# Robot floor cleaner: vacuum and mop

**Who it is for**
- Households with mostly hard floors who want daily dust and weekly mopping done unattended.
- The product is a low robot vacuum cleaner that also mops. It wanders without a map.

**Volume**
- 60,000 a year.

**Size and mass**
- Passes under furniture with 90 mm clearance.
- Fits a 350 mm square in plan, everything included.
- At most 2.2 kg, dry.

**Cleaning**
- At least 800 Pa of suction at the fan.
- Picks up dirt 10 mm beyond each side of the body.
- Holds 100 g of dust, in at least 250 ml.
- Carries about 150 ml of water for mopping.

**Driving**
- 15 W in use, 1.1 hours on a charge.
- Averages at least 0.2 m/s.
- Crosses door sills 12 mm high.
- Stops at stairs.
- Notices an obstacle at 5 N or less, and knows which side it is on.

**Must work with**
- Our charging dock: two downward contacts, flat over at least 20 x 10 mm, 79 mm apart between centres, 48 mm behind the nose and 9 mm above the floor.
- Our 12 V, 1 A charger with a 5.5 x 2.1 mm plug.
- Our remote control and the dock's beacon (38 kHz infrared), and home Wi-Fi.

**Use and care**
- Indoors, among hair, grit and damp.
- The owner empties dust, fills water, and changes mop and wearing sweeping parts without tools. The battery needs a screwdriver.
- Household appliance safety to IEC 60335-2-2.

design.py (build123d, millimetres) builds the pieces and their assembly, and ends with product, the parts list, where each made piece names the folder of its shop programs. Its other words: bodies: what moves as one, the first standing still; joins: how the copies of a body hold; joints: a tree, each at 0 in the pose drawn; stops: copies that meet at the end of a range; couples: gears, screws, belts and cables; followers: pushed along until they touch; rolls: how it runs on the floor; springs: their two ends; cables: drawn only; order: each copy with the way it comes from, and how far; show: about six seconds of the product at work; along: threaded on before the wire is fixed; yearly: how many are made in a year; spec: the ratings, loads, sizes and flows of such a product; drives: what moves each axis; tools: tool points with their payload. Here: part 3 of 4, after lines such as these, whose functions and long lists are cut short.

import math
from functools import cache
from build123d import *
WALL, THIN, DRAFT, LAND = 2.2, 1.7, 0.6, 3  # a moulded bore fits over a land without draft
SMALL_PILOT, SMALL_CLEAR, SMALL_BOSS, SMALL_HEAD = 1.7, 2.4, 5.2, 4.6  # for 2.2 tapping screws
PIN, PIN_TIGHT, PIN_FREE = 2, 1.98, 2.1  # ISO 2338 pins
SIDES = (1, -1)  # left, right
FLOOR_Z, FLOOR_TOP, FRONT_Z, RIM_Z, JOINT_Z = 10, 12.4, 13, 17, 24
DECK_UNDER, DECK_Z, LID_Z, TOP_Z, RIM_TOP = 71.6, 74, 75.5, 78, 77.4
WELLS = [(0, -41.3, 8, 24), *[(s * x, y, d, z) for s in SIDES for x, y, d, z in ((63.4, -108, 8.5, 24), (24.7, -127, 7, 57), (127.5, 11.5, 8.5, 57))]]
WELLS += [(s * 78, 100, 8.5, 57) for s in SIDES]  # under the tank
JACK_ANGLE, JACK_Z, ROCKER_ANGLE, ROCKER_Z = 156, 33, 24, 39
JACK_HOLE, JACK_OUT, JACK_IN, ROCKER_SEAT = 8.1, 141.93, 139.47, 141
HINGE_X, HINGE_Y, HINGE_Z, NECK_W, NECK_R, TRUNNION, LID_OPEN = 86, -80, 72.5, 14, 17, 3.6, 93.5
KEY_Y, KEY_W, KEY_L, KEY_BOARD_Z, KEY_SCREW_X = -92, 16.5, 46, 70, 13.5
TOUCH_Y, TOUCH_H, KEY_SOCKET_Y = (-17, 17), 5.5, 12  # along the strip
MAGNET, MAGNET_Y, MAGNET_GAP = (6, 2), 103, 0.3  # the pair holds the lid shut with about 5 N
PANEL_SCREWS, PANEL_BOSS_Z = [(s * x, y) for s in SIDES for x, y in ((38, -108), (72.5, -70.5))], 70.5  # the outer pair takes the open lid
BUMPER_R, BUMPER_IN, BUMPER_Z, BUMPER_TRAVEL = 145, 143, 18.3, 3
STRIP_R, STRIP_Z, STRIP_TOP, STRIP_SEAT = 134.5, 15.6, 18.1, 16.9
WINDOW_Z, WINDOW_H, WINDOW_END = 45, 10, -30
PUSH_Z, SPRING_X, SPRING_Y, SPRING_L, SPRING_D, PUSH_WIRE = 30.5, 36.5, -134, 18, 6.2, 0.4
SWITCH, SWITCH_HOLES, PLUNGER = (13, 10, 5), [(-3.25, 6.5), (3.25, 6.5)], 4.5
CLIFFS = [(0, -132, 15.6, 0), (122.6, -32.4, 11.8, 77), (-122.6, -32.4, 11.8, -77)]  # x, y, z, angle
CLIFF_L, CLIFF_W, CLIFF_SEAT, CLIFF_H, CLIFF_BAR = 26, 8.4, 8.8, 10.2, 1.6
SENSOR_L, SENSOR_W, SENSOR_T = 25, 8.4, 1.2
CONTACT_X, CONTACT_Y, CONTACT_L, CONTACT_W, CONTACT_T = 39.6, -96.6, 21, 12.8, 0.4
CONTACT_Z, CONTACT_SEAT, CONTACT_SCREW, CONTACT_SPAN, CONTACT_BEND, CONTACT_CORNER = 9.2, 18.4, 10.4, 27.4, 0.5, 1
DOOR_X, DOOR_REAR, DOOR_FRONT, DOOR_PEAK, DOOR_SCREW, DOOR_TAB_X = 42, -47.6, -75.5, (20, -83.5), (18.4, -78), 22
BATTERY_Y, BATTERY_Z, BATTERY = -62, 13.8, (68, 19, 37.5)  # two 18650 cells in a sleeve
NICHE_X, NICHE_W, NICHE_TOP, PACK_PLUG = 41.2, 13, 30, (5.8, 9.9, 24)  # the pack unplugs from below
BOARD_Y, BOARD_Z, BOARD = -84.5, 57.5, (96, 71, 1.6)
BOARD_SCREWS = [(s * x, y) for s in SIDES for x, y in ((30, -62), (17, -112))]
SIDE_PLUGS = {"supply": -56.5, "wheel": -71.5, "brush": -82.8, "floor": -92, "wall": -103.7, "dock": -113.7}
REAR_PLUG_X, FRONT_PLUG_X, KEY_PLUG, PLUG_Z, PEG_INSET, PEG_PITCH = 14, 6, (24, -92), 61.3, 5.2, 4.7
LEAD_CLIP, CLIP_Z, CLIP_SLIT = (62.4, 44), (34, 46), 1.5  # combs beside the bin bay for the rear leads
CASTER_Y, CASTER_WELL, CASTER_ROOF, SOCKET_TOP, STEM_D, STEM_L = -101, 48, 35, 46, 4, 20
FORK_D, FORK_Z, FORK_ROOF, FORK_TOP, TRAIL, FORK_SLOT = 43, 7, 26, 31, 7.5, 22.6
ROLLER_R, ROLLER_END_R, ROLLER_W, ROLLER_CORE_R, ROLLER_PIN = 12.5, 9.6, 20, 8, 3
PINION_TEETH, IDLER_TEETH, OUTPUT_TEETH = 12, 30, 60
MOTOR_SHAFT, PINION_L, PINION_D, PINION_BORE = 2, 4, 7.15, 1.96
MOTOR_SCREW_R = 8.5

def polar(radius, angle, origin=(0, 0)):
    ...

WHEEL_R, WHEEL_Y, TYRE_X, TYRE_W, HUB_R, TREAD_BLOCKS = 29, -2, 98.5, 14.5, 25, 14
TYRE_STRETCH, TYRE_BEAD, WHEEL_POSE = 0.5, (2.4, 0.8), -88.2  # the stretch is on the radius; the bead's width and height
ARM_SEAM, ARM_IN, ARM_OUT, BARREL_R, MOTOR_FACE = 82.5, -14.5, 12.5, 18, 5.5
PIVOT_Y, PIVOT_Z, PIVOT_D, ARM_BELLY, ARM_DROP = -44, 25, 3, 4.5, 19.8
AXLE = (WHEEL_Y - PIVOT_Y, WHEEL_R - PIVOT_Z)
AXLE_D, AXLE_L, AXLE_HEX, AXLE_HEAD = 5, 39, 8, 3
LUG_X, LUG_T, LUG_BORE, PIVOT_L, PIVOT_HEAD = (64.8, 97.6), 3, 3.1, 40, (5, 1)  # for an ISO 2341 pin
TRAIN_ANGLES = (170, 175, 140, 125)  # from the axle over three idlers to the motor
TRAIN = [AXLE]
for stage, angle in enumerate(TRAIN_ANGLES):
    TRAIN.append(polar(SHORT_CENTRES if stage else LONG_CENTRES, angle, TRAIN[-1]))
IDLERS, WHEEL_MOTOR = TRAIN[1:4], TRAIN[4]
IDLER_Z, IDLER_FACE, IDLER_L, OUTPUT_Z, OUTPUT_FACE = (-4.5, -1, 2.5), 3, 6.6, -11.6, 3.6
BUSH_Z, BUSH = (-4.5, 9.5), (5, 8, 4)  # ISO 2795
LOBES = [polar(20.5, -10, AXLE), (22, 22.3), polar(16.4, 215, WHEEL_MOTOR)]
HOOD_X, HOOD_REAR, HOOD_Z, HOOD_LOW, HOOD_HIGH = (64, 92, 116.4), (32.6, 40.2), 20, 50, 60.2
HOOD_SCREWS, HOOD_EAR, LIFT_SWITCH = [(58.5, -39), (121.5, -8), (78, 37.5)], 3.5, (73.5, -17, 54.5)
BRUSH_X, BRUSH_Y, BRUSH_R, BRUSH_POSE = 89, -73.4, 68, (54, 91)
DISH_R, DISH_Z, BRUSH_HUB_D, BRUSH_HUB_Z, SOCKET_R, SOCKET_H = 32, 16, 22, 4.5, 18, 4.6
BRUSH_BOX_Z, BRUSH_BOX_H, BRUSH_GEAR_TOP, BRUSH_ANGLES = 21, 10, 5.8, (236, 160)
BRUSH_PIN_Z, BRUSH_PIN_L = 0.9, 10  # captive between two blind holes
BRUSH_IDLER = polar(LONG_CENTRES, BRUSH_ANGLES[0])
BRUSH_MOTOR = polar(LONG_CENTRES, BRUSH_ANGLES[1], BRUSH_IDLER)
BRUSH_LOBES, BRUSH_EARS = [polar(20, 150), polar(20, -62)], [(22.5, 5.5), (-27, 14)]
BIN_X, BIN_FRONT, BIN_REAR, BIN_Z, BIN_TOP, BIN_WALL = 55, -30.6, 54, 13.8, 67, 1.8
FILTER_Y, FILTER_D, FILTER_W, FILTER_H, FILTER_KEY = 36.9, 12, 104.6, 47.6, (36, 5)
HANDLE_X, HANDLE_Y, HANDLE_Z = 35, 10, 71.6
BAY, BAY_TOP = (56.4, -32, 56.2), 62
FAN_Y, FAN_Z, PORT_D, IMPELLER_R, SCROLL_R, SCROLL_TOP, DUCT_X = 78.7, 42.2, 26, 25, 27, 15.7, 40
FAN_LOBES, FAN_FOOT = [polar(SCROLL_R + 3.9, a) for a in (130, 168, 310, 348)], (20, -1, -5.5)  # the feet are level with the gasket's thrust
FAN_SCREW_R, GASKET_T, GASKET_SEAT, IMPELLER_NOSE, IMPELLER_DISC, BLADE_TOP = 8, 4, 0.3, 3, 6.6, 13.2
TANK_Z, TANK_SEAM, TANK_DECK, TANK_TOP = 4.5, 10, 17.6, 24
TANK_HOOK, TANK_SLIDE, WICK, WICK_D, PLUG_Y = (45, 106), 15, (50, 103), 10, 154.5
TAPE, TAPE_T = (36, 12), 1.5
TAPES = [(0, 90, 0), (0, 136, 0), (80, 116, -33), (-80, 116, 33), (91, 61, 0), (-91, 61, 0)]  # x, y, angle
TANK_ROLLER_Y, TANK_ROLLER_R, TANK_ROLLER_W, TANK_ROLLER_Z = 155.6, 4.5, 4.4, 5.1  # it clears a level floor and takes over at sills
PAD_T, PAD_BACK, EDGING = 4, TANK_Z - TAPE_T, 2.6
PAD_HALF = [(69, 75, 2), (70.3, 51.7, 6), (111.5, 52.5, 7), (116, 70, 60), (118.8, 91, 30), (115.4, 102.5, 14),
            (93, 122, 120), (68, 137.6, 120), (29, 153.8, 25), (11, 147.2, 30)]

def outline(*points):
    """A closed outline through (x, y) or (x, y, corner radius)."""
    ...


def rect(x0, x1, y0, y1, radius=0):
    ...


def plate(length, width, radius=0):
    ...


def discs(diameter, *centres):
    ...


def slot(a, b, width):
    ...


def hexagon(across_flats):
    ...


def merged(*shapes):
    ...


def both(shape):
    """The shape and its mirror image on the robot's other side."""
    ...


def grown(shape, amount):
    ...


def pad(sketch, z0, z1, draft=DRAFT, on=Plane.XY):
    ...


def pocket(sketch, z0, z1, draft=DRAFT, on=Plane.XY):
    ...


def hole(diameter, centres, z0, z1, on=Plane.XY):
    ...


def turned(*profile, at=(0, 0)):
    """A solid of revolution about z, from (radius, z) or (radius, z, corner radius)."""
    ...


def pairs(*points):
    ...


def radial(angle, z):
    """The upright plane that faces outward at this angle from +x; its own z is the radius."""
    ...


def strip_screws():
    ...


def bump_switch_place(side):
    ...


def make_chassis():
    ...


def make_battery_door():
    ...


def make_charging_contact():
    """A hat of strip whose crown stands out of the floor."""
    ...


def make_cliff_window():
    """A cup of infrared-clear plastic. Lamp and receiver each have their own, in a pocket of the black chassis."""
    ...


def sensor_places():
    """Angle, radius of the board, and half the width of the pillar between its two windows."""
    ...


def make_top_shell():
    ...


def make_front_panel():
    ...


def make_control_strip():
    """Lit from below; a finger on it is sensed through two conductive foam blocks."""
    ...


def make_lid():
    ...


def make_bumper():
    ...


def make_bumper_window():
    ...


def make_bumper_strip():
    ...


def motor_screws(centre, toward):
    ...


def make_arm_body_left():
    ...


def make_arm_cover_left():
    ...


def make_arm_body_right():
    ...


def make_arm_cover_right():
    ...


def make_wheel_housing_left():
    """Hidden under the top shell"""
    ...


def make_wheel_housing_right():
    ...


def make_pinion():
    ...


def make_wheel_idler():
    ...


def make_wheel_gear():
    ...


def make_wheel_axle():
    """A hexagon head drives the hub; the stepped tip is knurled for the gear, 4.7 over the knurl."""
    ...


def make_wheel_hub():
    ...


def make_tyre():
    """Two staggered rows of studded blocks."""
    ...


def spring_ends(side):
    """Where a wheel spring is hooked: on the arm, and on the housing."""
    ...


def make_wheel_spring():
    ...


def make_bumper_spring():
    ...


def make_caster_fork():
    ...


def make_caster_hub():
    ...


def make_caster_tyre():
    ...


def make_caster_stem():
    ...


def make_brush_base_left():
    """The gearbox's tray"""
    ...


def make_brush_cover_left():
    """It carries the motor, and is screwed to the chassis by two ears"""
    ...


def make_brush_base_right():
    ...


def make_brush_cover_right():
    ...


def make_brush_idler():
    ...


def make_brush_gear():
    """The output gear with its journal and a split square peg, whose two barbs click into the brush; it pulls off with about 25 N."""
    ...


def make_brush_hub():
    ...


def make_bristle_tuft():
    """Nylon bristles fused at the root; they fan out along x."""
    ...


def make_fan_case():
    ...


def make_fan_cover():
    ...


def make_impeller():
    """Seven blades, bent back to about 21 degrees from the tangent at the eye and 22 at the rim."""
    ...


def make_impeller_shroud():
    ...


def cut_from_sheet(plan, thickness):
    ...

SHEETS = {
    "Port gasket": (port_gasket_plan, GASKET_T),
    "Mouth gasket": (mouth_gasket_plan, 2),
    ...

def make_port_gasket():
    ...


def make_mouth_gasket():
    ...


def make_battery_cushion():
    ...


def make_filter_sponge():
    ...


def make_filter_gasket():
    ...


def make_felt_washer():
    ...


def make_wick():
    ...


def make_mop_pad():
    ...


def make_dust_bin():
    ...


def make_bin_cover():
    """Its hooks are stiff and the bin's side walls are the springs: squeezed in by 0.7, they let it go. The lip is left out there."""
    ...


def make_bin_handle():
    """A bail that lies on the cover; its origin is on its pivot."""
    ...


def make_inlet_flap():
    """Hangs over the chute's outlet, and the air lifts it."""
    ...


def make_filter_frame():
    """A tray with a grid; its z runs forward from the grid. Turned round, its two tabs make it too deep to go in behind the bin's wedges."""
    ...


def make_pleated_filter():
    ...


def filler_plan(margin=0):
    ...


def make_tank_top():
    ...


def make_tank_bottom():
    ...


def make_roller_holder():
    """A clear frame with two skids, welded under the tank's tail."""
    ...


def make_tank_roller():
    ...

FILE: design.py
@cache
def make_filler_plug():
    with BuildPart() as part:
        pad(Pos(0, PLUG_Y) * plate(29, 14, 2.5), TANK_TOP, TANK_TOP + 1.8, 0)
        fillet(part.edges().group_by(Axis.Z)[-1], 0.8)
        pad(Pos(12, PLUG_Y) * plate(2.6, 11, 1.2), TANK_TOP + 0.5, TANK_TOP + 8, 2)  # a tab to peel it out by
        pad(filler_plan(0.3), TANK_TOP, TANK_TOP - 2.6, 0)  # its wall is squeezed by a seventh
        pad(filler_plan(0.6), TANK_TOP - THIN - 0.3, TANK_TOP - 4, 25)  # a barb under the tank's wall
        pocket(filler_plan(-1.8), TANK_TOP - 4, TANK_TOP, 2)
        hole(0.9, [(0, PLUG_Y)], TANK_TOP - 1, TANK_TOP + 3)  # air hole
    return part.part


@cache
def pad_plan():
    return outline(*PAD_HALF, *[(-x, y, r) for x, y, r in PAD_HALF[::-1]])


@cache
def make_pad_edging():
    with BuildPart() as part:
        pad(pad_plan(), 0, PAD_BACK, 0)
        fillet(part.edges().group_by(Axis.Z)[0], 1.2)
        pocket(grown(pad_plan(), -EDGING), -1, PAD_T + 1, 0)
    return part.part


# ---------------------------------------------------------------- bare boards
KEY_BOARD = (33, KEY_L + 5)


def board(length, width, thickness, holes=(), diameter=0):
    with BuildPart() as part:
        pad(plate(length, width, 1), 0, thickness, 0)
        if holes:
            hole(diameter, holes, -1, thickness + 1)
    return part.part


def make_main_board():
    x, y = (size / 2 - PEG_INSET for size in BOARD[:2])
    with BuildPart() as part:
        add(board(*BOARD, [(x, y - BOARD_Y) for x, y in BOARD_SCREWS], SMALL_CLEAR))
        pegs = [(x, SIDE_PLUGS["supply"] - BOARD_Y), (-REAR_PLUG_X, y), *[(REAR_PLUG_X + side * PEG_PITCH / 2, y) for side in SIDES]]
        hole(3, pegs, -1, BOARD[2] + 1)  # for the pegs of the Micro-Fit 3.0 sockets; the rocker's has four ways and two pegs
    return part.part


def make_key_board():
    return board(*KEY_BOARD, SENSOR_T, pairs((KEY_SCREW_X, 0)), SMALL_CLEAR)


def make_sensor_board():
    return board(SENSOR_L, SENSOR_W, SENSOR_T)


def make_receiver_board():
    return board(SENSOR_L, SENSOR_W, SENSOR_T)


# ---------------------------------------------------------------- bought parts
def pan_screw(diameter, length, head, height, point):
    r = diameter / 2
    tip = [(0.1 * diameter, -length), (r, -length + 0.8 * diameter)] if point else [(r - 0.25, -length), (r, -length + 0.25)]
    with BuildPart() as part:
        add(turned((0, -length), *tip, (r, 0), (head / 2, 0), (head / 2, 0.55 * height), (0.33 * head, height), (0, height)))
        pocket(plate(0.56 * head, 0.13 * head) + plate(0.13 * head, 0.56 * head), height, 0.4 * height, 0)
    return part.part


@cache
def tapping_screw(diameter, length):
    return pan_screw(diameter, length, *{2.2: (4.2, 1.83), 2.9: (5.5, 2.41)}[diameter], True)


@cache
def dowel(diameter, length):
    r = diameter / 2
    return turned((0, 0), (r - 0.2, 0), (r, 0.2), (r, length - 0.2), (r - 0.2, length), (0, length))


def make_pivot_pin():
    """The underside of its head lies at z = 0."""
    r, (head, height) = PIVOT_D / 2, PIVOT_HEAD
    return turned((0, -height), (head / 2, -height), (head / 2, 0), (r, 0), (r, PIVOT_L - 1), (r - 0.6, PIVOT_L), (0, PIVOT_L))


def motor_can(diameter, length, shaft, boss, screws, thread=2.5):
    """A can motor's fixed part; the shaft leaves its face at z = 0 toward +z."""
    r = diameter / 2
    with BuildPart() as part:
        add(turned((0, boss[1]), (boss[0] / 2, boss[1]), (boss[0] / 2, 0), (r, 0, 1), (r, -length, 0.5), (4, -length), (4, -length - 0.8), (0, -length - 0.8)))
        pad(merged(*[Pos(0, s * (r - 4)) * plate(2, 0.5) for s in SIDES]), -length, -length - 2.5, 0)  # terminals
        hole(shaft + 0.06, [(0, 0)], -length - 1, boss[1] + 1)
        hole(thread, pairs((screws, 0)), 0, -4)
    return part.part


def make_wheel_motor():
    """A 370 motor with the Hall encoder's board and socket on its back."""
    with BuildPart() as part:
        add(motor_can(24.4, 30.8, MOTOR_SHAFT, (6.2, 1.6), MOTOR_SCREW_R, 3))
        pad(discs(23) - discs(9), -31.6, -32.8, 0)
        pad(rect(-2, 2, 5.4, 7), -32.8, -35.6, 0)
        pad(rect(-4.5, 4.5, -10.4, -6), -32.8, -35.8, 0)
    return part.part


def make_wheel_rotor():
    return turned((0, 7), (MOTOR_SHAFT / 2, 7), (MOTOR_SHAFT / 2, -33.2), (4.5, -33.2), (4.5, -35.6), (0, -35.6))


def make_microswitch():
    """Its plunger leaves the face at y = 0 toward -y."""
    with BuildPart() as part:
        pad(rect(-SWITCH[0] / 2, SWITCH[0] / 2, 0, SWITCH[1], 0.5), 0, SWITCH[2], 0)
        pad(both(rect(4, 4.8, SWITCH[1], SWITCH[1] + 2.5)), 2.3, 2.7, 0)
        hole(2.3, SWITCH_HOLES, -1, SWITCH[2] + 1)
        hole(2.6, [(0, SWITCH[2] / 2)], 1, -5, Plane.XZ)
    return part.part


def make_plunger():
    return turned((0, -2), (1.25, -2), (1.25, PLUNGER, 1), (0, PLUNGER))


def make_battery():
    with BuildPart() as part:
        length, width, height = BATTERY
        pad(slot((0, width / 2), (0, height - width / 2), width), -length / 2, length / 2, 0, Plane.YZ)
        fillet(part.edges().filter_by(lambda e: abs(abs(e.center().X) - length / 2) < 0.01), 1.5)
        pad(rect(length / 2 - 0.5, length / 2 + 0.7 + PACK_PLUG[0], -PACK_PLUG[1] / 2, PACK_PLUG[1] / 2), 3, 3 + PACK_PLUG[2], 0)
    return part.part


def make_jack():
    return turned((0, -13), (3.25, -13), (3.25, -8), (4, -8), (4, 0), (5, 0), (5, 2), (2.85, 2), (2.85, -7), (1.05, -7), (1.05, 0), (0, 0))


def make_jack_nut():
    with BuildPart() as part:
        pad(hexagon(13) - discs(8), 0, 4, 0)
    return part.part


def make_rocker():
    with BuildPart() as part:
        pad(plate(21, 15, 1), 0, 2, 0)
        pad(plate(19, 12.7), 0, -11, 0)
        pad(outline((-8.3, 2), (8.3, 2), (8.3, 5.1), (0, 3.1), (-8.3, 2.4)), -5, 5, 0, Plane.XZ)
        pad(both(outline((9.5, -1.65), (10.1, -1.65), (9.5, -8))), -3, 3, 0, Plane.XZ)  # spring barbs
        pad(both(rect(3.1, 3.9, -2.4, 2.4)), -11, -17.1, 0)
    return part.part


def make_grommet():
    return turned((2, 0), (4.5, 0), (4.5, 2), (2.7, 2), (2.7, 4), (4.5, 4), (4.5, 6), (2, 6))


def make_eyelet():
    """The fan's screw clamps through this, and squeezes the grommet by its flange only."""
    return turned((1.55, 0), (2, 0), (2, 5.6), (3.5, 5.6), (3.5, 6), (1.55, 6))


# ---------------------------------------------------------------- places
def facing(origin, z_dir, x_dir):
    return Plane(origin, x_dir=x_dir, z_dir=z_dir).location


def down(x, y, z):
    """A screw that is driven downward."""
    return Pos(x, y, z)


def up(x, y, z):
    return Pos(x, y, z) * Rot(180, 0, 0)


def on_arm(side, centre, z, turn=0, way=1):
    """On a wheel arm, pointing outward (way 1) or inward."""
    return facing((side * (ARM_SEAM + z), PIVOT_Y + centre[0], PIVOT_Z + centre[1]), (side * way, 0, 0), (0, *polar(1, turn)))


def in_box(side, centre, z, turn=0, way=1):
    """In a brush gearbox, pointing up (way 1) or down."""
    x, y = polar(1, turn)
    return facing((side * (BRUSH_X + centre[0]), BRUSH_Y + centre[1], BRUSH_BOX_Z + z), (0, 0, way), (side * x, y, 0))


def on_fan(x, y, z, way=1):
    return facing((x, FAN_Y - z, FAN_Z + y), (0, -way, 0), (1, 0, 0))


def meshed(turn, wheel_teeth, toward):
    """How a pinion stands that meshes with a wheel standing at turn."""
    return toward + 180 + 180 / PINION_TEETH - (turn - toward) * wheel_teeth / PINION_TEETH


TRAIN_TEETH, TRAIN_TURNS = (OUTPUT_TEETH, IDLER_TEETH, IDLER_TEETH, IDLER_TEETH), [0]
for count, angle in zip(TRAIN_TEETH, TRAIN_ANGLES):
    TRAIN_TURNS.append(meshed(TRAIN_TURNS[-1], count, angle))
BRUSH_IDLER_TURNS = [meshed(turn, OUTPUT_TEETH, BRUSH_ANGLES[0]) for turn in BRUSH_POSE]

BRUSH_PINION_TURNS = [meshed(turn, OUTPUT_TEETH, BRUSH_ANGLES[1]) for turn in BRUSH_IDLER_TURNS]

CASTER_AXLE = facing((0, CASTER_Y - TRAIL, ROLLER_R), (1, 0, 0), (0, 1, 0))
TANK_AXLE = facing((0, TANK_ROLLER_Y, TANK_ROLLER_Z), (1, 0, 0), (0, 1, 0))
WHEEL_MOTORS = [on_arm(s, WHEEL_MOTOR, MOTOR_FACE, TRAIN_ANGLES[3] - 90 * s, -1) for s in SIDES]
BRUSH_MOTORS = [in_box(s, BRUSH_MOTOR, BRUSH_BOX_H + 2, BRUSH_ANGLES[1] + 90, -1) for s in SIDES]
BRUSHES = [Pos(s * BRUSH_X, BRUSH_Y) * Rot(0, 0, 90 + s * (turn - 90)) for s, turn in zip(SIDES, BRUSH_POSE)]
TUFT = Pos(SOCKET_R, 0, BRUSH_HUB_Z + SOCKET_H / 2)
SWITCHES = [bump_switch_place(s) for s in SIDES] + [Pos(s * LIFT_SWITCH[0], *LIFT_SWITCH[1:]) for s in SIDES]
CLIFF_BOARDS = [Pos(x, y, z + CLIFF_H + SENSOR_T) * Rot(0, 0, angle + 180 * (x > 0)) * Rot(180, 0, 0) for x, y, z, angle in CLIFFS]
WALL_BOARDS = [Rot(0, 0, a) * facing((0, SENSOR_T + 0.1 - radius, WINDOW_Z), (0, -1, 0), (-1 if a < 0 else 1, 0, 0)) for a, radius, pillar in sensor_places()]
JACK, ROCKER = radial(JACK_ANGLE, JACK_Z).offset(JACK_OUT).location, radial(ROCKER_ANGLE, ROCKER_Z).offset(ROCKER_SEAT).location * Rot(0, 0, 90)
FILTER = Pos(0, FILTER_Y, BIN_Z + BIN_WALL) * Rot(-DRAFT, 0, 0) * facing((0, FILTER_D - 0.1, FILTER_H / 2), (0, -1, 0), (1, 0, 0))  # it leans with the wall
FAN_FEET = [(s * FAN_FOOT[0], FAN_Y - FAN_FOOT[2], FAN_Z + FAN_FOOT[1] - 2) for s in SIDES]

if __name__ == "__main__":
    tapping = {(d, length): tapping_screw(d, length) for d, lengths in ((2.2, (6.5, 9.5)), (2.9, (9.5, 13))) for length in lengths}
    motor_screw, wheel_motor_screw = pan_screw(2.5, 5, 5, 2.1, False), pan_screw(3, 5, 5.6, 2.4, False)
    magnet, eyelet, pivot_pin = cut_from_sheet(discs(MAGNET[0]), MAGNET[1]), make_eyelet(), make_pivot_pin()
    wheel_motor, wheel_rotor, wheel_spring, bumper_spring = make_wheel_motor(), make_wheel_rotor(), make_wheel_spring(), make_bumper_spring()
    brush_motor = motor_can(32, 19.5, MOTOR_SHAFT, (6.2, 1.5), MOTOR_SCREW_R)
    brush_rotor = turned((0, -19), (MOTOR_SHAFT / 2, -19), (MOTOR_SHAFT / 2, 7), (0, 7))
    fan_motor, fan_rotor = motor_can(27.7, 38, 2.3, (10, 2.5), FAN_SCREW_R), turned((0, -38), (1.15, -38), (1.15, 12), (0, 12))
    bush = turned((BUSH[0] / 2 + 0.02, 0), (BUSH[1] / 2, 0), (BUSH[1] / 2, BUSH[2]), (BUSH[0] / 2 + 0.02, BUSH[2]))
    microswitch, plunger, grommet, sensor_board = make_microswitch(), make_plunger(), make_grommet(), make_sensor_board()
    port_gasket, felt_washer, wick = make_port_gasket(), make_felt_washer(), make_wick()
    tape, touch_block = cut_from_sheet(plate(*TAPE, 1), TAPE_T), cut_from_sheet(plate(7, 4), TOUCH_H)
    assembly = Compound(children=[
        Location() * make_chassis(),  # Chassis-1
        Location() * make_top_shell(),  # Top shell-1
        *[up(x, y, z) * tapping[2.9, 9.5] for x, y, d, z in WELLS],  # Shell screw
        Location() * make_lid(),  # Lid-1
        *[Pos(0, MAGNET_Y, z) * magnet for z in (DECK_Z - MAGNET[1], DECK_Z + MAGNET_GAP)],  # Lid magnet
        Location() * make_front_panel(),  # Front panel-1
        *[up(x, y, PANEL_BOSS_Z - 1.8) * tapping[2.2, 6.5] for x, y in PANEL_SCREWS],  # Panel screw
        Location() * make_control_strip(),  # Control strip-1
        Pos(0, KEY_Y, KEY_BOARD_Z) * make_key_board(),  # Key board-1
        *[Pos(0, KEY_Y + y, KEY_BOARD_Z + SENSOR_T) * touch_block for y in TOUCH_Y],  # Touch block
        *[up(s * KEY_SCREW_X, KEY_Y, KEY_BOARD_Z) * tapping[2.2, 6.5] for s in SIDES],  # Key board screw
        JACK * make_jack(),  # Charging jack-1
        JACK * Pos(0, 0, JACK_IN - JACK_OUT - 4) * make_jack_nut(),  # Jack nut-1
        ROCKER * make_rocker(),  # Power switch-1
        Location() * make_bumper(),  # Bumper-1
        Location() * make_bumper_window(),  # Bumper window-1
        Location() * make_bumper_strip(),  # Bumper strip-1
        *[up(x, y, STRIP_SEAT) * tapping[2.2, 9.5] for x, y in strip_screws()],  # Strip screw
        *[facing((s * SPRING_X, SPRING_Y, PUSH_Z), (0, 1, 0), (1, 0, 0)) * bumper_spring for s in SIDES],  # Bumper spring
        *[place * microswitch for place in SWITCHES],  # Microswitch
        *[place * Pos(0, 0, SWITCH[2] / 2) * Rot(90, 0, 0) * plunger for place in SWITCHES],  # Switch plunger
        *[place * Pos(*SWITCH_HOLES[k % 2], SWITCH[2]) * tapping[2.2, 9.5] for k, place in enumerate(SWITCHES)],  # Switch screw
        *[Pos(x, y, z) * Rot(0, 0, angle + turn) * make_cliff_window() for turn in (0, 180) for x, y, z, angle in CLIFFS],  # Cliff window
        *[place * sensor_board for place in CLIFF_BOARDS + WALL_BOARDS[:-1]],  # Sensor board
        WALL_BOARDS[-1] * make_receiver_board(),  # Receiver board-1
        Pos(0, BOARD_Y, BOARD_Z) * make_main_board(),  # Main board-1
        *[down(x, y, BOARD_Z + BOARD[2]) * tapping[2.2, 6.5] for x, y in BOARD_SCREWS],  # Board screw
        *[Pos(s * CONTACT_X, CONTACT_Y, CONTACT_Z) * make_charging_contact() for s in SIDES],  # Charging contact
        *[down(s * CONTACT_X, CONTACT_Y + k * CONTACT_SCREW, CONTACT_SEAT + CONTACT_T) * tapping[2.2, 6.5] for s in SIDES for k in SIDES],  # Contact screw
        Pos(0, BATTERY_Y, BATTERY_Z) * make_battery(),  # Battery-1
        Location() * make_battery_door(),  # Battery door-1
        Pos(0, BATTERY_Y, FLOOR_TOP) * make_battery_cushion(),  # Battery cushion-1
        *[up(x, y, FLOOR_Z + 1.3) * tapping[2.2, 6.5] for x, y in pairs(DOOR_SCREW)],  # Door screw
        Pos(0, CASTER_Y) * make_caster_fork(),  # Caster fork-1
        Pos(0, CASTER_Y, SOCKET_TOP + 0.2) * make_caster_stem(),  # Caster stem-1
        CASTER_AXLE * make_caster_hub(),  # Caster hub-1
        CASTER_AXLE * make_caster_tyre(),  # Caster tyre-1
        CASTER_AXLE * Pos(0, 0, -14) * dowel(ROLLER_PIN, 28),  # Caster pin-1
        Location() * make_wheel_housing_left(),  # Wheel housing left-1
        Location() * make_wheel_housing_right(),  # Wheel housing right-1
        *[down(x, y, HOOD_Z + HOOD_EAR) * tapping[2.9, 9.5] for x, y in pairs(*HOOD_SCREWS)],  # Housing screw
        on_arm(1, (0, 0), 0) * make_arm_body_left(),  # Arm body left-1
        on_arm(1, (0, 0), 0) * make_arm_cover_left(),  # Arm cover left-1
        on_arm(-1, (0, 0), 0, 0, -1) * make_arm_body_right(),  # Arm body right-1
        on_arm(-1, (0, 0), 0, 0, -1) * make_arm_cover_right(),  # Arm cover right-1
        *[on_arm(s, lobe, -2, 0, -1) * tapping[2.2, 6.5] for s in SIDES for lobe in LOBES],  # Arm screw
        *[on_arm(s, (0, 0), LUG_X[0] - LUG_T / 2 - ARM_SEAM) * pivot_pin for s in SIDES],  # Pivot pin
        *[place * wheel_motor for place in WHEEL_MOTORS],  # Wheel motor
        *[place * wheel_rotor for place in WHEEL_MOTORS],  # Wheel motor shaft
        *[on_arm(s, p, MOTOR_FACE - 2, 0, -1) * wheel_motor_screw for s in SIDES for p in motor_screws(WHEEL_MOTOR, TRAIN_ANGLES[3])],  # Wheel motor screw
        *[on_arm(s, WHEEL_MOTOR, -0.9, TRAIN_TURNS[4]) * make_pinion() for s in SIDES],  # Pinion
        *[on_arm(s, p, z, turn, -1) * make_wheel_idler() for s in SIDES for p, z, turn in zip(IDLERS, IDLER_Z, TRAIN_TURNS[1:])],  # Wheel idler
        *[on_arm(s, p, ARM_IN + 1) * dowel(PIN, 18) for s in SIDES for p in IDLERS],  # Idler pin
        *[on_arm(s, AXLE, OUTPUT_Z) * make_wheel_gear() for s in SIDES],  # Wheel gear
        *[on_arm(s, AXLE, z) * bush for s in SIDES for z in BUSH_Z],  # Axle bush
        *[on_arm(s, AXLE, TYRE_X + TYRE_W - AXLE_HEAD - 0.5 - ARM_SEAM, WHEEL_POSE) * make_wheel_axle() for s in SIDES],  # Wheel axle
        *[on_arm(s, AXLE, TYRE_X - ARM_SEAM, WHEEL_POSE) * make_wheel_hub() for s in SIDES],  # Wheel hub
        *[on_arm(s, AXLE, TYRE_X - ARM_SEAM, WHEEL_POSE) * make_tyre() for s in SIDES],  # Tyre
        *[facing(a, b - a, (1, 0, 0)) * wheel_spring for a, b in map(spring_ends, SIDES)],  # Wheel spring
        Pos(BRUSH_X, BRUSH_Y, BRUSH_BOX_Z) * make_brush_base_left(),  # Brush base left-1
        Pos(BRUSH_X, BRUSH_Y, BRUSH_BOX_Z) * make_brush_cover_left(),  # Brush cover left-1
        Pos(-BRUSH_X, BRUSH_Y, BRUSH_BOX_Z) * make_brush_base_right(),  # Brush base right-1
        Pos(-BRUSH_X, BRUSH_Y, BRUSH_BOX_Z) * make_brush_cover_right(),  # Brush cover right-1
        *[in_box(s, p, BRUSH_BOX_H + 2) * tapping[2.2, 6.5] for s in SIDES for p in BRUSH_LOBES],  # Gearbox screw
        *[in_box(s, p, BRUSH_BOX_H + 2) * tapping[2.9, 9.5] for s in SIDES for p in BRUSH_EARS],  # Brush drive screw
        *[place * brush_motor for place in BRUSH_MOTORS],  # Brush motor
        *[place * brush_rotor for place in BRUSH_MOTORS],  # Brush motor shaft
        *[in_box(s, p, BRUSH_BOX_H, 0, -1) * motor_screw for s in SIDES for p in motor_screws(BRUSH_MOTOR, BRUSH_ANGLES[1])],  # Brush motor screw
        *[in_box(s, BRUSH_MOTOR, 5.6, turn) * make_pinion() for s, turn in zip(SIDES, BRUSH_PINION_TURNS)],  # Pinion
        *[in_box(s, BRUSH_IDLER, 0, turn) * make_brush_idler() for s, turn in zip(SIDES, BRUSH_IDLER_TURNS)],  # Brush idler
        *[in_box(s, BRUSH_IDLER, BRUSH_PIN_Z) * dowel(PIN, BRUSH_PIN_L) for s in SIDES],  # Brush idler pin
        *[in_box(s, (0, 0), 0, turn) * make_brush_gear() for s, turn in zip(SIDES, BRUSH_POSE)],  # Brush gear
        *[Pos(s * BRUSH_X, BRUSH_Y, DISH_Z - 1.5) * felt_washer for s in SIDES],  # Felt washer
        *[place * make_brush_hub() for place in BRUSHES],  # Brush hub
        *[place * Rot(0, 0, a) * TUFT * make_bristle_tuft() for place in BRUSHES for a in (0, 120, 240)],  # Bristle tuft
        on_fan(0, 0, 0) * make_fan_case(),  # Fan case-1
        on_fan(0, 0, 0) * make_fan_cover(),  # Fan cover-1
        *[on_fan(x, y, SCROLL_TOP + 1.8) * tapping[2.2, 6.5] for x, y in FAN_LOBES],  # Fan cover screw
        on_fan(0, 0, 0) * fan_motor,  # Fan motor-1
        on_fan(0, 0, 0) * fan_rotor,  # Fan motor shaft-1
        *[on_fan(s * FAN_SCREW_R, 0, 1.8) * motor_screw for s in SIDES],  # Fan motor screw
        on_fan(0, 0, 0) * make_impeller(),  # Impeller-1
        on_fan(0, 0, 0) * make_impeller_shroud(),  # Impeller shroud-1
        *[Pos(*foot) * grommet for foot in FAN_FEET],  # Fan grommet
        *[Pos(*foot) * eyelet for foot in FAN_FEET],  # Grommet eyelet
        *[down(x, y, z + 6) * tapping[2.9, 13] for x, y, z in FAN_FEET],  # Fan foot screw
        on_fan(0, 0, SCROLL_TOP + 1.8 + GASKET_SEAT) * port_gasket,  # Port gasket-1
        on_fan(0, 0, FAN_Y - BAY[2] - 0.3) * port_gasket,  # Port gasket-2
        Pos(0, 0, FLOOR_TOP) * make_mouth_gasket(),  # Mouth gasket-1
        Location() * make_dust_bin(),  # Dust bin-1
        Location() * make_inlet_flap(),  # Inlet flap-1
        FILTER * make_filter_frame(),  # Filter frame-1
        FILTER * make_pleated_filter(),  # Pleated filter-1
        FILTER * Pos(0, 0, 8.7) * make_filter_sponge(),  # Filter sponge-1
        FILTER * Pos(0, 0, -SHEETS["Filter gasket"][1]) * make_filter_gasket(),  # Filter gasket-1
        Location() * make_bin_cover(),  # Bin cover-1
        Pos(0, HANDLE_Y, HANDLE_Z) * make_bin_handle(),  # Bin handle-1
        *[facing((s * (HANDLE_X - 2), HANDLE_Y, HANDLE_Z), (s, 0, 0), (0, 1, 0)) * dowel(PIN, 8) for s in SIDES],  # Handle pin
        Location() * make_tank_top(),  # Tank top-1
        Location() * make_tank_bottom(),  # Tank bottom-1
        Location() * make_filler_plug(),  # Filler plug-1
        *[Pos(x, y, PAD_BACK - 0.4) * wick for x, y in pairs(WICK)],  # Wick
        Location() * make_roller_holder(),  # Roller holder-1
        TANK_AXLE * make_tank_roller(),  # Tank roller-1
        TANK_AXLE * Pos(0, 0, -5) * dowel(PIN, 10),  # Tank roller pin-1
        *[Pos(x, y, PAD_BACK) * Rot(0, 0, angle) * tape for x, y, angle in TAPES],  # Hook and loop strip
        Location() * make_mop_pad(),  # Mop pad-1
        Location() * make_pad_edging(),  # Pad edging-1
    ])


# ---------------------------------------------------------------- the product
X, Y, Z = (1, 0, 0), (0, 1, 0), (0, 0, 1)
BELOW, AHEAD = (0, 0, -1), (0, -1, 0)
HANDS = [(1, 1, "left"), (2, -1, "right")]  # number of the copy, side, word
BLACK, GLOSS, SMOKE, WHITE = "#2b2b2d plastic", "#1c1c1e plastic", "#453e35 translucent plastic", "#eef1ea plastic"


def made(material, finish, *names, **words):
    return {name: {"folder": name.lower().replace(" ", "_"), "material": material, "finish": finish, **words} for name in names}


def bought(what, *names, **words):
    return {name: {"bought": what, **words} for name in names}


def motor(what, name, grams, screws, thread=(2.5, 0.45), finish="zinc steel"):
    threads = [{"male": False, "d": thread[0], "pitch": thread[1], "from": [s * screws, 0, 0], "to": [s * screws, 0, -4]} for s in SIDES]
    return {name: {"bought": what, "material": "steel", "finish": finish, "grams": grams, "threads": threads},
            f"{name} shaft": {"bought": what, "material": "steel", "finish": "steel"}}


def copies(name, count, group=1):
    """The first count copies of a piece, or the second or third lot of that many."""
    return [f"{name}-{(group - 1) * count + k + 1}" for k in range(count)]


def put(names, way=None, travel=0, **words):
    return {"put": [names] if isinstance(names, str) else names, **({"from": way, "travel": travel} if way else {}), **words}


def group(name, *steps):
    return {"group": name, "steps": list(steps)}


def hinge(name, on, place, axis, **words):
    return {"name": name, "type": "hinge", "on": on, "moves": name, "at": tuple(place), "axis": axis, **words}


def slide(name, on, place, axis, travel, **words):
    return {"name": name, "type": "slide", "on": on, "moves": name, "at": tuple(place), "axis": axis, "range": [0, travel], **words}


pieces = {
    **made("ABS", BLACK, "Chassis", "Top shell", "Lid", "Front panel", "Bumper", "Bumper strip", "Battery door", "Wheel hub", "Bin handle"),
    **made("ABS", GLOSS, "Caster fork",
           *[f"{name} {word}" for name in ("Wheel housing", "Arm body", "Arm cover", "Brush base", "Brush cover") for k, s, word in HANDS]),
    **made("ABS", "light grey plastic", "Fan case", "Fan cover", "Impeller", "Impeller shroud"),
    **made("ABS", WHITE, "Caster hub", "Filter frame"),
    **made("ABS", SMOKE, "Tank top", "Tank bottom"),
    **made("ABS", "#8a8478 clear plastic", "Roller holder"),
    **made("PC", GLOSS, "Cliff window"),
    **made("PC", "#1c1c1e translucent plastic", "Control strip"),
    **made("PC", "#6e1512 plastic", "Bumper window"),
    **made("PC", "#56616f plastic", "Dust bin", "Bin cover"),
    **made("acetal (POM)", WHITE, "Pinion", "Wheel idler", "Wheel gear", "Brush gear"),
    **made("acetal (POM)", BLACK, "Tank roller"),
    **made("PA6", WHITE, "Brush hub", "Brush idler"),
    **made("TPE", "#333335 rubber", "Tyre", "Caster tyre"),
    **made("silicone", "#f0f0ec rubber", "Inlet flap", "Filler plug"),
    **made("foam", "black foam", "Port gasket", "Mouth gasket", "Battery cushion", "Filter sponge", "Filter gasket"),
    **made("felt", "grey felt", "Felt washer", "Wick"),
    **made("fabric", "#d5d8cf fabric", "Mop pad"),
    **made("brass C260", "nickel", "Charging contact"),
    **made("cold-heading steel C10C", "zinc steel", "Wheel axle", "Caster stem"),
    **made("stainless steel 304", "stainless steel", "Wheel spring", "Bumper spring"),
    **made("FR4", "green", "Main board", "Key board", "Sensor board", "Receiver board"),
    # The watts are those drawn. The knurls of shafts, pins, axles and stem stand about 0.1 proud and are drawn plain
    **motor("DC motor 370, 7.4 V 6100 rpm 1.8 W, knurled shaft, with Hall encoder", "Wheel motor", 50, MOTOR_SCREW_R, (3, 0.5), "blackened steel"),
    **motor("DC motor 500, 7.4 V 3800 rpm 0.75 W, knurled shaft", "Brush motor", 42, MOTOR_SCREW_R),
    **motor("DC motor 385, 7.4 V 16000 rpm 8 W, knurled shaft", "Fan motor", 68, FAN_SCREW_R),
    **bought("Li-ion pack 2S 18650, 7.4 V 2500 mAh, with protection board, 10k thermistor and 8 A plug", "Battery", finish="blue plastic", grams=98),
    **bought("plunger microswitch 30 V 0.1 A, 3 mm travel", "Microswitch", "Switch plunger", material="PA6", finish="black plastic"),
    **bought("JACK 5.5x2.1", "Charging jack"),
    **bought("ISO4035 M8x1", "Jack nut"),
    **bought("SWITCH rocker", "Power switch"),
    **bought("sintered bronze bush ISO 2795 5 x 8 x 4", "Axle bush", material="sintered bronze", finish="bronze"),
    **bought("rubber grommet 9 x 6 for a 5.4 hole", "Fan grommet", material="rubber", finish="black rubber"),
    **bought("brass eyelet 4 x 6 with a 7 flange", "Grommet eyelet", material="brass C260", finish="brass"),
    **bought("MAGNET 6x2", "Lid magnet"),
    **bought("conductive foam block 7 x 4 x 5.5", "Touch block", material="foam", finish="grey foam"),
    **bought("nylon bristle tuft, filaments 0.15 x 57", "Bristle tuft", material="PA6", finish="#66686b plastic", flexible=True),
    **bought("pleated paper filter element 101 x 44 x 7", "Pleated filter", material="card", finish="white"),
    **bought("self-adhesive hook-and-loop strip 36 x 12, both halves", "Hook and loop strip", material="fabric", finish="black fabric"),
    **bought("polyester overlock edging", "Pad edging", material="fabric", finish="#e9e9f2 fabric"),
    **bought("TAPPING 2.9x9.5", "Shell screw", finish="blackened steel"),
    **bought("TAPPING 2.9x9.5", "Housing screw", "Brush drive screw"),
    **bought("TAPPING 2.9x13", "Fan foot screw"),
    **bought("TAPPING 2.2x9.5", "Strip screw", "Switch screw"),
    **bought("TAPPING 2.2x6.5", "Panel screw", "Door screw", "Arm screw", "Gearbox screw", "Fan cover screw",
             "Board screw", "Key board screw", "Contact screw"),
    **bought("ISO7045 M3x5", "Wheel motor screw"),  # all motor screws have a locking patch, which is not drawn
    **bought("ISO7045 M2.5x5", "Brush motor screw", "Fan motor screw"),
    **{name: {"bought": f"ISO2338 {size}"}
       for name, size in (("Caster pin", "3x28"), ("Idler pin", "2x18"), ("Brush idler pin", "2x10"), ("Tank roller pin", "2x10"))},
    **bought("clevis pin ISO 2341 A 3 x 40", "Pivot pin", material="steel", finish="zinc steel"),
    **bought("knurled pin 2 x 8", "Handle pin", material="steel", finish="zinc steel"),
}

bodies = {
    "frame": ["Chassis-1"],
    "lid": ["Lid-1", "Lid magnet-2"],
    "bumper": ["Bumper-1", "Bumper window-1", "Bumper strip-1", *copies("Strip screw", 6), *copies("Bumper spring", 2)],
    "caster": ["Caster fork-1", "Caster stem-1", "Caster pin-1"],
    "caster roller": ["Caster hub-1", "Caster tyre-1"],
    "tank roller": ["Tank roller-1"],
    "fan": ["Fan motor shaft-1", "Impeller-1", "Impeller shroud-1"],
    "bin": ["Dust bin-1", "Inlet flap-1", "Filter frame-1", "Pleated filter-1", "Filter sponge-1", "Filter gasket-1", "Bin cover-1"],
    "bin handle": ["Bin handle-1", *copies("Handle pin", 2)],
}
joints = [
    # The magnets hold the lid shut; open, it leans on its stop past centre
    hinge("lid", "frame", (0, HINGE_Y, HINGE_Z), X, range=[0, LID_OPEN], holds_by="hand"),
    slide("bumper", "frame", (0, -BUMPER_R, PUSH_Z), Y, BUMPER_TRAVEL),
    hinge("caster", "frame", (0, CASTER_Y, CASTER_ROOF), Z),
    hinge("caster roller", "caster", CASTER_AXLE.position, X),
    hinge("tank roller", "frame", TANK_AXLE.position, X),
    hinge("fan", "frame", (0, FAN_Y, FAN_Z), Y),
    slide("bin", "frame", (0, HANDLE_Y, BIN_TOP), Z, 70, comes_out=True, holds_by="hand", after={"lid": LID_OPEN}),
    hinge("bin handle", "bin", (0, HANDLE_Y, HANDLE_Z), X, range=[0, 175], holds_by="hand", after={"lid": LID_OPEN}),
]
stops = [
    {"joint": "lid", "at": 0, "between": ["Lid-1", "Top shell-1"]},
    {"joint": "lid", "at": LID_OPEN, "between": ["Lid-1", "Front panel-1"]},
    *[{"joint": "bumper", "at": at, "between": ["Bumper strip-1", "Chassis-1"]} for at in (0, BUMPER_TRAVEL)],
    {"joint": "bin", "at": 0, "between": ["Dust bin-1", "Chassis-1"]},
    {"joint": "bin handle", "at": 0, "between": ["Bin handle-1", "Bin cover-1"]},
]
joins = [
    ["Bumper window-1", "Bumper-1", "glue"], *[[name, "Bumper-1", "press"] for name in copies("Bumper spring", 2)],
    ["Power switch-1", "Top shell-1", "snap"],
    ["Lid magnet-1", "Top shell-1", "glue"], ["Lid magnet-2", "Lid-1", "glue"],
    *[[name, "Key board-1", "glue"] for name in copies("Touch block", 2)],
    *[[name, "Chassis-1", "glue"] for name in (*copies("Cliff window", 6), *copies("Felt washer", 2), "Mouth gasket-1", "Port gasket-2")],
    # The small boards are set in hot-melt, which peels off for a repair
    ["Receiver board-1", "Top shell-1", "glue"],
    *[[name, window, "glue"] for name, window in zip(2 * copies("Sensor board", 3), copies("Cliff window", 6))],
    *[[name, "Top shell-1", "glue"] for name in copies("Sensor board", 9)[3:]],
    ["Battery cushion-1", "Battery door-1", "glue"],
    ["Caster stem-1", "Caster fork-1", "press"], ["Caster pin-1", "Caster fork-1", "snap"], ["Caster tyre-1", "Caster hub-1", "overmould"],
    ["Impeller-1", "Fan motor shaft-1", "press"], ["Impeller shroud-1", "Impeller-1", "weld"], ["Port gasket-1", "Fan cover-1", "glue"],
    # The flap is a check valve: 50 Pa bends its leaf open by about 8. It has no joint here
    ["Inlet flap-1", "Dust bin-1", "snap"],
    ["Pleated filter-1", "Filter frame-1", "glue"], ["Filter gasket-1", "Filter frame-1", "glue"], ["Bin cover-1", "Dust bin-1", "snap"],
    *[[name, "Bin handle-1", "press"] for name in copies("Handle pin", 2)],
    ["Tank top-1", "Tank bottom-1", "weld"], ["Roller holder-1", "Tank bottom-1", "weld"],
    ["Filler plug-1", "Tank top-1", "press"], ["Tank top-1", "Chassis-1", "snap"],
    *[[name, "Tank bottom-1", "press"] for name in copies("Wick", 2)],
    *[[name, other, how] for name in copies("Hook and loop strip", len(TAPES)) for other, how in (("Tank bottom-1", "glue"), ("Mop pad-1", "sew"))],
    ["Pad edging-1", "Mop pad-1", "sew"],
]
drives = [{"joint": "fan", "by": ["Fan motor-1", "Fan motor shaft-1"], "rated": 0.003, "peak": 0.02, "speed": 96000}]
couples, followers, springs, wheel_steps, brush_steps = [], [], [], [], []

for k, side, word in HANDS:
    arm, wheel, brush, body, housing = f"{word} arm", f"{word} wheel", f"{word} brush", f"Arm body {word}-1", f"Wheel housing {word}-1"
    idlers, outward, inward = copies("Wheel idler", 3, k), (side, 0, 0), (-side, 0, 0)
    stages = [f"{word} idler {n + 1}" for n in range(3)] + [f"{word} wheel rotor"]
    bodies[arm] = [body, f"Arm cover {word}-1", f"Wheel motor-{k}", *copies("Arm screw", 3, k), *copies("Wheel motor screw", 2, k),
                   *copies("Idler pin", 3, k), *copies("Axle bush", 2, k)]
    bodies[wheel] = [f"{name}-{k}" for name in ("Wheel hub", "Tyre", "Wheel axle", "Wheel gear")]
    bodies |= {stage: [idler] for stage, idler in zip(stages, idlers)} | {stages[3]: [f"Wheel motor shaft-{k}", f"Pinion-{k}"]}
    joints += [hinge(arm, "frame", on_arm(side, (0, 0), 0).position, X, range=[-ARM_DROP, 0], lifted=True)]
    joints += [hinge(name, arm, on_arm(side, centre, 0).position, X) for name, centre in zip([wheel, *stages], TRAIN)]
    stops += [{"joint": arm, "at": 0, "between": [body, housing]}, {"joint": arm, "at": -ARM_DROP, "between": [body, "Chassis-1"]}]
    gears = [f"Wheel gear-{k}", *idlers, f"Pinion-{k}"]
    couples += [{"follows": stages[n], "drive": [wheel, *stages][n], "ratio": -count / PINION_TEETH, "between": [gears[n + 1], gears[n]]}
                for n, count in enumerate(TRAIN_TEETH)]
    drives += [{"joint": wheel, "by": [f"Wheel motor-{k}", f"Wheel motor shaft-{k}"], "rated": 0.1, "peak": 0.35, "speed": 470}]
    springs += [{"copy": f"Wheel spring-{k}", "from": [arm, tuple(spring_ends(side)[0])], "to": ["frame", tuple(spring_ends(side)[1])]}]
    # Bushes and idler pins are also captive between shoulders, and the cover bears each pin's other end
    joins += [[name, body, "press"] for name in (*copies("Idler pin", 3, k), *copies("Axle bush", 2, k))]
    # The tyre is stretched over the hub's bead and keys
    joins += [[f"{a}-{k}", f"{b}-{k}", "press"]
              for a, b in (("Pinion", "Wheel motor shaft"), ("Wheel gear", "Wheel axle"), ("Wheel hub", "Wheel axle"), ("Tyre", "Wheel hub"))]
    wheel_steps += [
        group(f"{word} wheel", put(f"Wheel hub-{k}"), put(f"Tyre-{k}", outward, 20), put(f"Wheel axle-{k}", outward, 45)),
        group(f"{word} wheel module", put(body), put(f"Axle bush-{2 * k - 1}", inward, 10), put(f"Axle bush-{2 * k}", outward, 10),
              put([f"Wheel motor-{k}", f"Wheel motor shaft-{k}"], outward, 15),
              put(copies("Wheel motor screw", 2, k), inward, 12), put(f"Pinion-{k}", inward, 12),
              put(copies("Idler pin", 3, k), inward, 22), *[put(idler, inward, 22) for idler in idlers[::-1]],
              put(f"@{word} wheel", outward, 45), put(f"Wheel gear-{k}", inward, 12), put(f"Arm cover {word}-1", inward, 20),
              put(copies("Arm screw", 3, k), inward, 22)),
        put(f"@{word} wheel module", Z, 70), put(f"Pivot pin-{k}", path=[(-side * (PIVOT_L + 2), 0, 0), (0, 0, 45)]),
        group(f"{word} wheel housing", put(housing), put([f"Microswitch-{k + 2}", f"Switch plunger-{k + 2}"], Z, 10), put(f"Switch screw-{k + 2}", Z, 12)),
        put(f"@{word} wheel housing", Z, 50), put(copies("Housing screw", 3, k), Z, 50), put(f"Wheel spring-{k}", Z, 12),
    ]

    base, cover, tufts = f"Brush base {word}-1", f"Brush cover {word}-1", copies("Bristle tuft", 3, k)
    stages, gears = [brush, f"{word} brush idler", f"{word} brush rotor"], [f"Brush gear-{k}", f"Brush idler-{k}", f"Pinion-{k + 2}"]
    bodies |= {brush: [gears[0], f"Brush hub-{k}", *tufts], stages[1]: [gears[1]], stages[2]: [gears[2], f"Brush motor shaft-{k}"]}
    joints += [hinge(name, "frame", in_box(side, centre, 0).position, Z) for name, centre in zip(stages, ((0, 0), BRUSH_IDLER, BRUSH_MOTOR))]
    couples += [{"follows": stages[n + 1], "drive": stages[n], "ratio": -OUTPUT_TEETH / PINION_TEETH, "between": [gears[n + 1], gears[n]]} for n in range(2)]
    drives += [{"joint": brush, "by": [f"Brush motor-{k}", f"Brush motor shaft-{k}"], "rated": 0.022, "peak": 0.1, "speed": 900}]
    joins += [[gears[2], f"Brush motor shaft-{k}", "press"], [f"Brush idler pin-{k}", base, "press"], [f"Brush hub-{k}", gears[0], "snap"],
              *[[tuft, f"Brush hub-{k}", "glue"] for tuft in tufts]]
    wheel_steps[:0] = [
        group(f"{word} brush motor", put(cover), put([f"Brush motor-{k}", f"Brush motor shaft-{k}"], Z, 12),
              put(copies("Brush motor screw", 2, k), BELOW, 10), put(gears[2], BELOW, 10)),
        group(f"{word} brush drive", put(base), put(f"Brush idler pin-{k}", Z, 15), put(gears[0], Z, 25), put(gears[1], Z, 15),
              put(f"@{word} brush motor", Z, 12), put(copies("Gearbox screw", 2, k), Z, 30)),
        put(f"@{word} brush drive", Z, 60), put(copies("Brush drive screw", 2, k), Z, 40),
    ]
    brush_steps += [
        group(f"{word} side brush", put(f"Brush hub-{k}"),
              *[put(tuft, (*polar(1, 90 + side * (BRUSH_POSE[k - 1] - 90) + 120 * n), 0), 12) for n, tuft in enumerate(tufts)]),
        put(f"@{word} side brush", BELOW, 15),
    ]

    springs += [{"copy": f"Bumper spring-{k}", "from": ["bumper", (side * SPRING_X, SPRING_Y, PUSH_Z)],
                 "to": ["frame", (side * SPRING_X, SPRING_Y + SPRING_L, PUSH_Z)]}]
    for n, name, presser in ((k, f"{word} bump switch", "Bumper-1"), (k + 2, f"{word} lift switch", f"Arm cover {word}-1")):
        bodies[name] = [f"Switch plunger-{n}"]
        joints += [slide(name, "frame", SWITCHES[n - 1].position + Vector(0, 0, SWITCH[2] / 2), tuple(Plane(SWITCHES[n - 1]).y_dir), 3)]
        followers += [{"joint": name, "between": [f"Switch plunger-{n}", presser], "toward": -1}]

order = [
    put("Chassis-1"),
    put(copies("Charging contact", 2), Z, 50), put(copies("Contact screw", 4), Z, 50),
    put(copies("Cliff window", 6), Z, 50), put(copies("Sensor board", 3), Z, 50),
    put(copies("Felt washer", 2), BELOW, 15), put("Mouth gasket-1", Z, 55), put("Port gasket-2", path=[(0, -5, 0), (0, 0, 45)]),
    group("roller", put("Caster hub-1"), put("Caster tyre-1", in_place="poured"), put("Caster pin-1", X, 30)),  # overmoulded
    group("caster", put("Caster fork-1"), put("@roller", BELOW, 25)),
    put("@caster", BELOW, 30), put("Caster stem-1", Z, 25),
    *[put([f"Microswitch-{k}", f"Switch plunger-{k}"], Z, 40) for k in (1, 2)], put(copies("Switch screw", 2), Z, 40),
    *wheel_steps,
    group("impeller", put("Impeller-1"), put("Impeller shroud-1", AHEAD, 8)),
    group("fan", put("Fan case-1"), put(["Fan motor-1", "Fan motor shaft-1"], Y, 20), put(copies("Fan motor screw", 2), AHEAD, 22), put("@impeller", AHEAD, 18),
          put("Fan cover-1", AHEAD, 6), put(copies("Fan cover screw", 4), AHEAD, 10), put("Port gasket-1", AHEAD, 6), put(copies("Fan grommet", 2), Y, 15)),
    put("@fan", Z, 55), put(copies("Grommet eyelet", 2), Z, 50), put(copies("Fan foot screw", 2), Z, 50),
    put("Main board-1", Z, 15), put(copies("Board screw", 4), Z, 12),
    group("filter", put("Filter frame-1"), put("Pleated filter-1", AHEAD, 14), put("Filter sponge-1", AHEAD, 6), put("Filter gasket-1", Y, 8)),

    group("bin cover", put("Bin cover-1"), put("Bin handle-1", Z, 8), put("Handle pin-1", X, 25), put("Handle pin-2", (-1, 0, 0), 25)),
    group("bin", put("Dust bin-1"), put("Inlet flap-1", Z, 50), put("@filter", Z, 55), put("@bin cover", Z, 10)),
    put("@bin", Z, 60),
    group("keys", put("Key board-1"), put(copies("Touch block", 2), Z, 6)),
    group("panel", put("Front panel-1"), put("Control strip-1", BELOW, 10), put("@keys", BELOW, 10), put(copies("Key board screw", 2), BELOW, 10)),
    group("lid", put("Lid-1"), put("Lid magnet-2", BELOW, 6)),
    group("top", put("Top shell-1"), put("Lid magnet-1", Z, 6), put("Charging jack-1", (*polar(1, JACK_ANGLE), 0), 18),
          put("Jack nut-1", (*polar(-1, JACK_ANGLE), 0), 15), put("Power switch-1", (*polar(1, ROCKER_ANGLE), 0), 22),
          put([*copies("Sensor board", 9)[3:], "Receiver board-1"], BELOW, 30), put("@lid", Z, 30),
          put("@panel", Z, 12), put(copies("Panel screw", 4), BELOW, 55)),
    put("@top", Z, 55), put(copies("Shell screw", 9), BELOW, 65),
    group("bumper", put("Bumper-1"), put("Bumper window-1", AHEAD, 125), put(copies("Bumper spring", 2), Y, 10)),
    put("@bumper", AHEAD, 155), put("Bumper strip-1", BELOW, 20), put(copies("Strip screw", 6), BELOW, 25),
    put("Battery-1", BELOW, 50),
    group("door", put("Battery door-1"), put("Battery cushion-1", Z, 5)),
    put("@door", path=[(0, -1, 0), (0, 0, -15)], turn={"at": (0, DOOR_REAR, FLOOR_Z), "axis": X, "angle": 30}), put(copies("Door screw", 2), BELOW, 15),
    *brush_steps,
    group("tank roller", put("Tank roller-1"), put("Tank roller pin-1", X, 12)),
    group("pad", put("Mop pad-1"), put("Pad edging-1", in_place="threaded"), put(copies("Hook and loop strip", len(TAPES)), Z, 5)),  # overlocked
    group("tank", put("Tank bottom-1"), put("Tank top-1", Z, 10), put("@tank roller", BELOW, 12), put("Roller holder-1", BELOW, 8),
          put(copies("Wick", 2), BELOW, 8), put("Filler plug-1", Z, 8), put("@pad", BELOW, 8)),
    put("@tank", path=[(0, TANK_SLIDE, 0), (0, 0, -25)]),
]


def lead(diameter, finish, leaves, *points, arrives, on="frame"):
    """A cable through these points; its last one lies on the body named."""
    places = [Vector(*p) for p in points]
    ways = [Vector(*leaves), *[(b - a).normalized() + (c - b).normalized() for a, b, c in zip(places, places[1:], places[2:])], Vector(*arrives)]
    owners = ["frame"] * (len(places) - 1) + [on]
    return {"d": diameter, "finish": f"{finish} plastic", "through": [[body, tuple(p), tuple(way.normalized())] for body, p, way in zip(owners, places, ways)]}


def socket(side, name, along=0):
    return side * BOARD[0] / 2, SIDE_PLUGS[name] + along, PLUG_Z


def on_side(side, *points):
    return [(side * x, y, z) for x, y, z in points]


def point_of(place, *point):
    return tuple((place * Pos(*point)).position)


def sensor_lead(place, leaves, *points):
    """To the socket on the back of a sensor board."""
    return lead(1.5, "yellow", leaves, *points, point_of(place, 3.2, 0, -1.5), arrives=-Plane(place).x_dir)


def rear_lead(side, z):
    """Along the bin bay and through its comb."""
    return on_side(side, (61.4, -22, z), (61.4, 4, z), (61.4, 28, z), (*LEAD_CLIP, z))


def rear_loop(side, z):
    return on_side(side, (63, 56, z), (67, 78, z), (84, 89, z), (101, 79, z), (97, 58, z), (102, 47.5, z))


def wall_loop(side, n):
    """One of the three leads of a wall sensors' loom, on its way round under the main board."""
    return [socket(side, "wall", 1.6 * n),
            *on_side(side, (55, -103.7 + 1.6 * n, 57.5), (49, -103.7 + 1.6 * n, 53), (36, -94 + n, 52.5 + 1.6 * n), (24, -82, 50 + 1.6 * n),
                     (15, -91, 48 + 1.6 * n), (26, -105, 46 + 1.6 * n), (46, -113.5, 46 + 1.6 * n))]


# Rails:  pack 7.4 V, 2 A running, 4.4 A with wheels and brushes stalled: battery J1, slow 5 A fuse F1, rocker on J2 (it cuts every drive), then VM.
#         J1, J2 and J9 are Micro-Fit 3.0 sockets, for 8.5 A
#         charge 12 V 1 A from the jack (J3) or the dock contacts (J4), through fuse F2 and charger U6 to the pack, with the rocker on or off
#         3.3 V 0.3 A from step-down converter U5, fed by VM or the charging input: controller U1, radio U2, sensors and lamps
# Wheel motors: H-bridges U3 and U4 on VM, limited to 1 A; J5 and J6, which also serve the Hall encoders and lift switches
# Brush motors: Q1 and Q2 on VM, 0.1 A (0.5 stalled), J7 and J8.  Fan motor: Q3 and Q7 on VM, 1.1 A (4.5 stalled), J9
# Each motor has a shunt that U1 reads. U1 ramps the fan up before the wheels start, and stops a motor that stalls for half a second
# Side cliff and bump sensors: J10 and J11.  Wall sensors: J14 and J15.  Nose cliff sensor: J12.  Receivers: J16.  Key board: J13
# Every lead to the top shell has a loop: they are plugged in with the shell held 70 above its seat. The pack's loop lets its plug out of the door
cables = [
    *[lead(1.6, colour, X, socket(1, "supply", 3 * n), (58, -54.5 + 2.2 * n, 58), (54, -47 + 2 * n, 50), (38, -46 + 1.8 * n, 50), (18, -46 + 1.8 * n, 45),
           (12, -46 + 1.8 * n, 33), (24, -46 + 1.8 * n, 27), (42, -47 + 1.8 * n, 34), (46, -56 + 2 * n, 44), (41, BATTERY_Y + 3 * n, 48.5),
           (BATTERY[0] / 2 + 0.7 + PACK_PLUG[0] / 2, BATTERY_Y + 3 * n, BATTERY_Z + 3 + PACK_PLUG[2]), arrives=BELOW)
      for n, colour in ((1, "red"), (0, "white"), (-1, "black"))],
    lead(1.2, "red", X, socket(1, "dock", -1), (53, -115, 57), (46, -117, 52), (38, -115, 42), (33, -108, 32),
         (33, -107, CONTACT_SEAT + CONTACT_T), arrives=BELOW),
    lead(1.2, "black", X, socket(1, "dock", 1), (54, -112, 57), (46, -109, 51.5), (37, -102, 42), (20, -88, 40.5), (-20, -88, 40.5),
         (-32, -103, 34), (-33, -107, CONTACT_SEAT + CONTACT_T), arrives=BELOW),
    sensor_lead(CLIFF_BOARDS[0], AHEAD, (-FRONT_PLUG_X, BOARD_Y - BOARD[1] / 2, PLUG_Z), (-8, -125.5, 56), (-12, -125.5, 45), (-7, -130, 37), (5, -131.5, 35),
                (11, -132, 31)),
    sensor_lead(WALL_BOARDS[-1], AHEAD, (FRONT_PLUG_X, BOARD_Y - BOARD[1] / 2, PLUG_Z), (6, -125, 57.5), (3, -118, 53), (-6, -100, 53), (-4, -83, 53),
                (7, -84, 52), (9, -104, 50), (11, -120, 47), (10, -126.5, WINDOW_Z)),
]
for pole, colour in zip(SIDES, ("red", "black")):
    cables += [lead(1.5, colour, Y, (1.5 * pole - REAR_PLUG_X, BOARD_Y + BOARD[1] / 2, PLUG_Z), (-22, -40 + pole, 60), (-54, -39.5 + pole, 51),
                    *rear_lead(-1, 42 + pole), (-59, 66, 42 + pole), (-38, 112, 42 + 3 * pole), (-11, 128, 42 + 8 * pole),
                    point_of(on_fan(0, 0, 0), 0, pole * 9.85, -40.5), arrives=AHEAD),
               lead(1.5, colour, Y, (REAR_PLUG_X + 1.5 * pole, BOARD_Y + BOARD[1] / 2, PLUG_Z), (22, -39.5 - pole, 60), (54, -39 - pole, 51 + pole),
                    *rear_lead(1, ROCKER_Z + pole), *rear_loop(1, ROCKER_Z + pole), point_of(ROCKER, 3.5 * pole, 0, -17.1), arrives=Plane(ROCKER).z_dir),
               lead(1.5, colour, (-1, 0, 0), socket(-1, "supply", pole), (-57, -54 + pole, 55), (-61, -42, 42 + pole),
                    *rear_lead(-1, 37 + pole), *rear_loop(-1, 35 + pole), point_of(JACK, 0, 1.8 * pole, -13), arrives=Plane(JACK).z_dir),
               lead(1.4, colour, Z, (KEY_PLUG[0] - 1.5 * pole, KEY_PLUG[1], PLUG_Z + 2.2),
                    *[(x, y, 68 + 0.8 * pole) for x, y in ((29, -98), (41, -97), (45, -80), (39, -65), (25, -65), (20, -76))],
                    (3.2, KEY_Y + KEY_SOCKET_Y + 1.5 * pole, KEY_BOARD_Z - 1.6), arrives=(-1, 0, 0))]
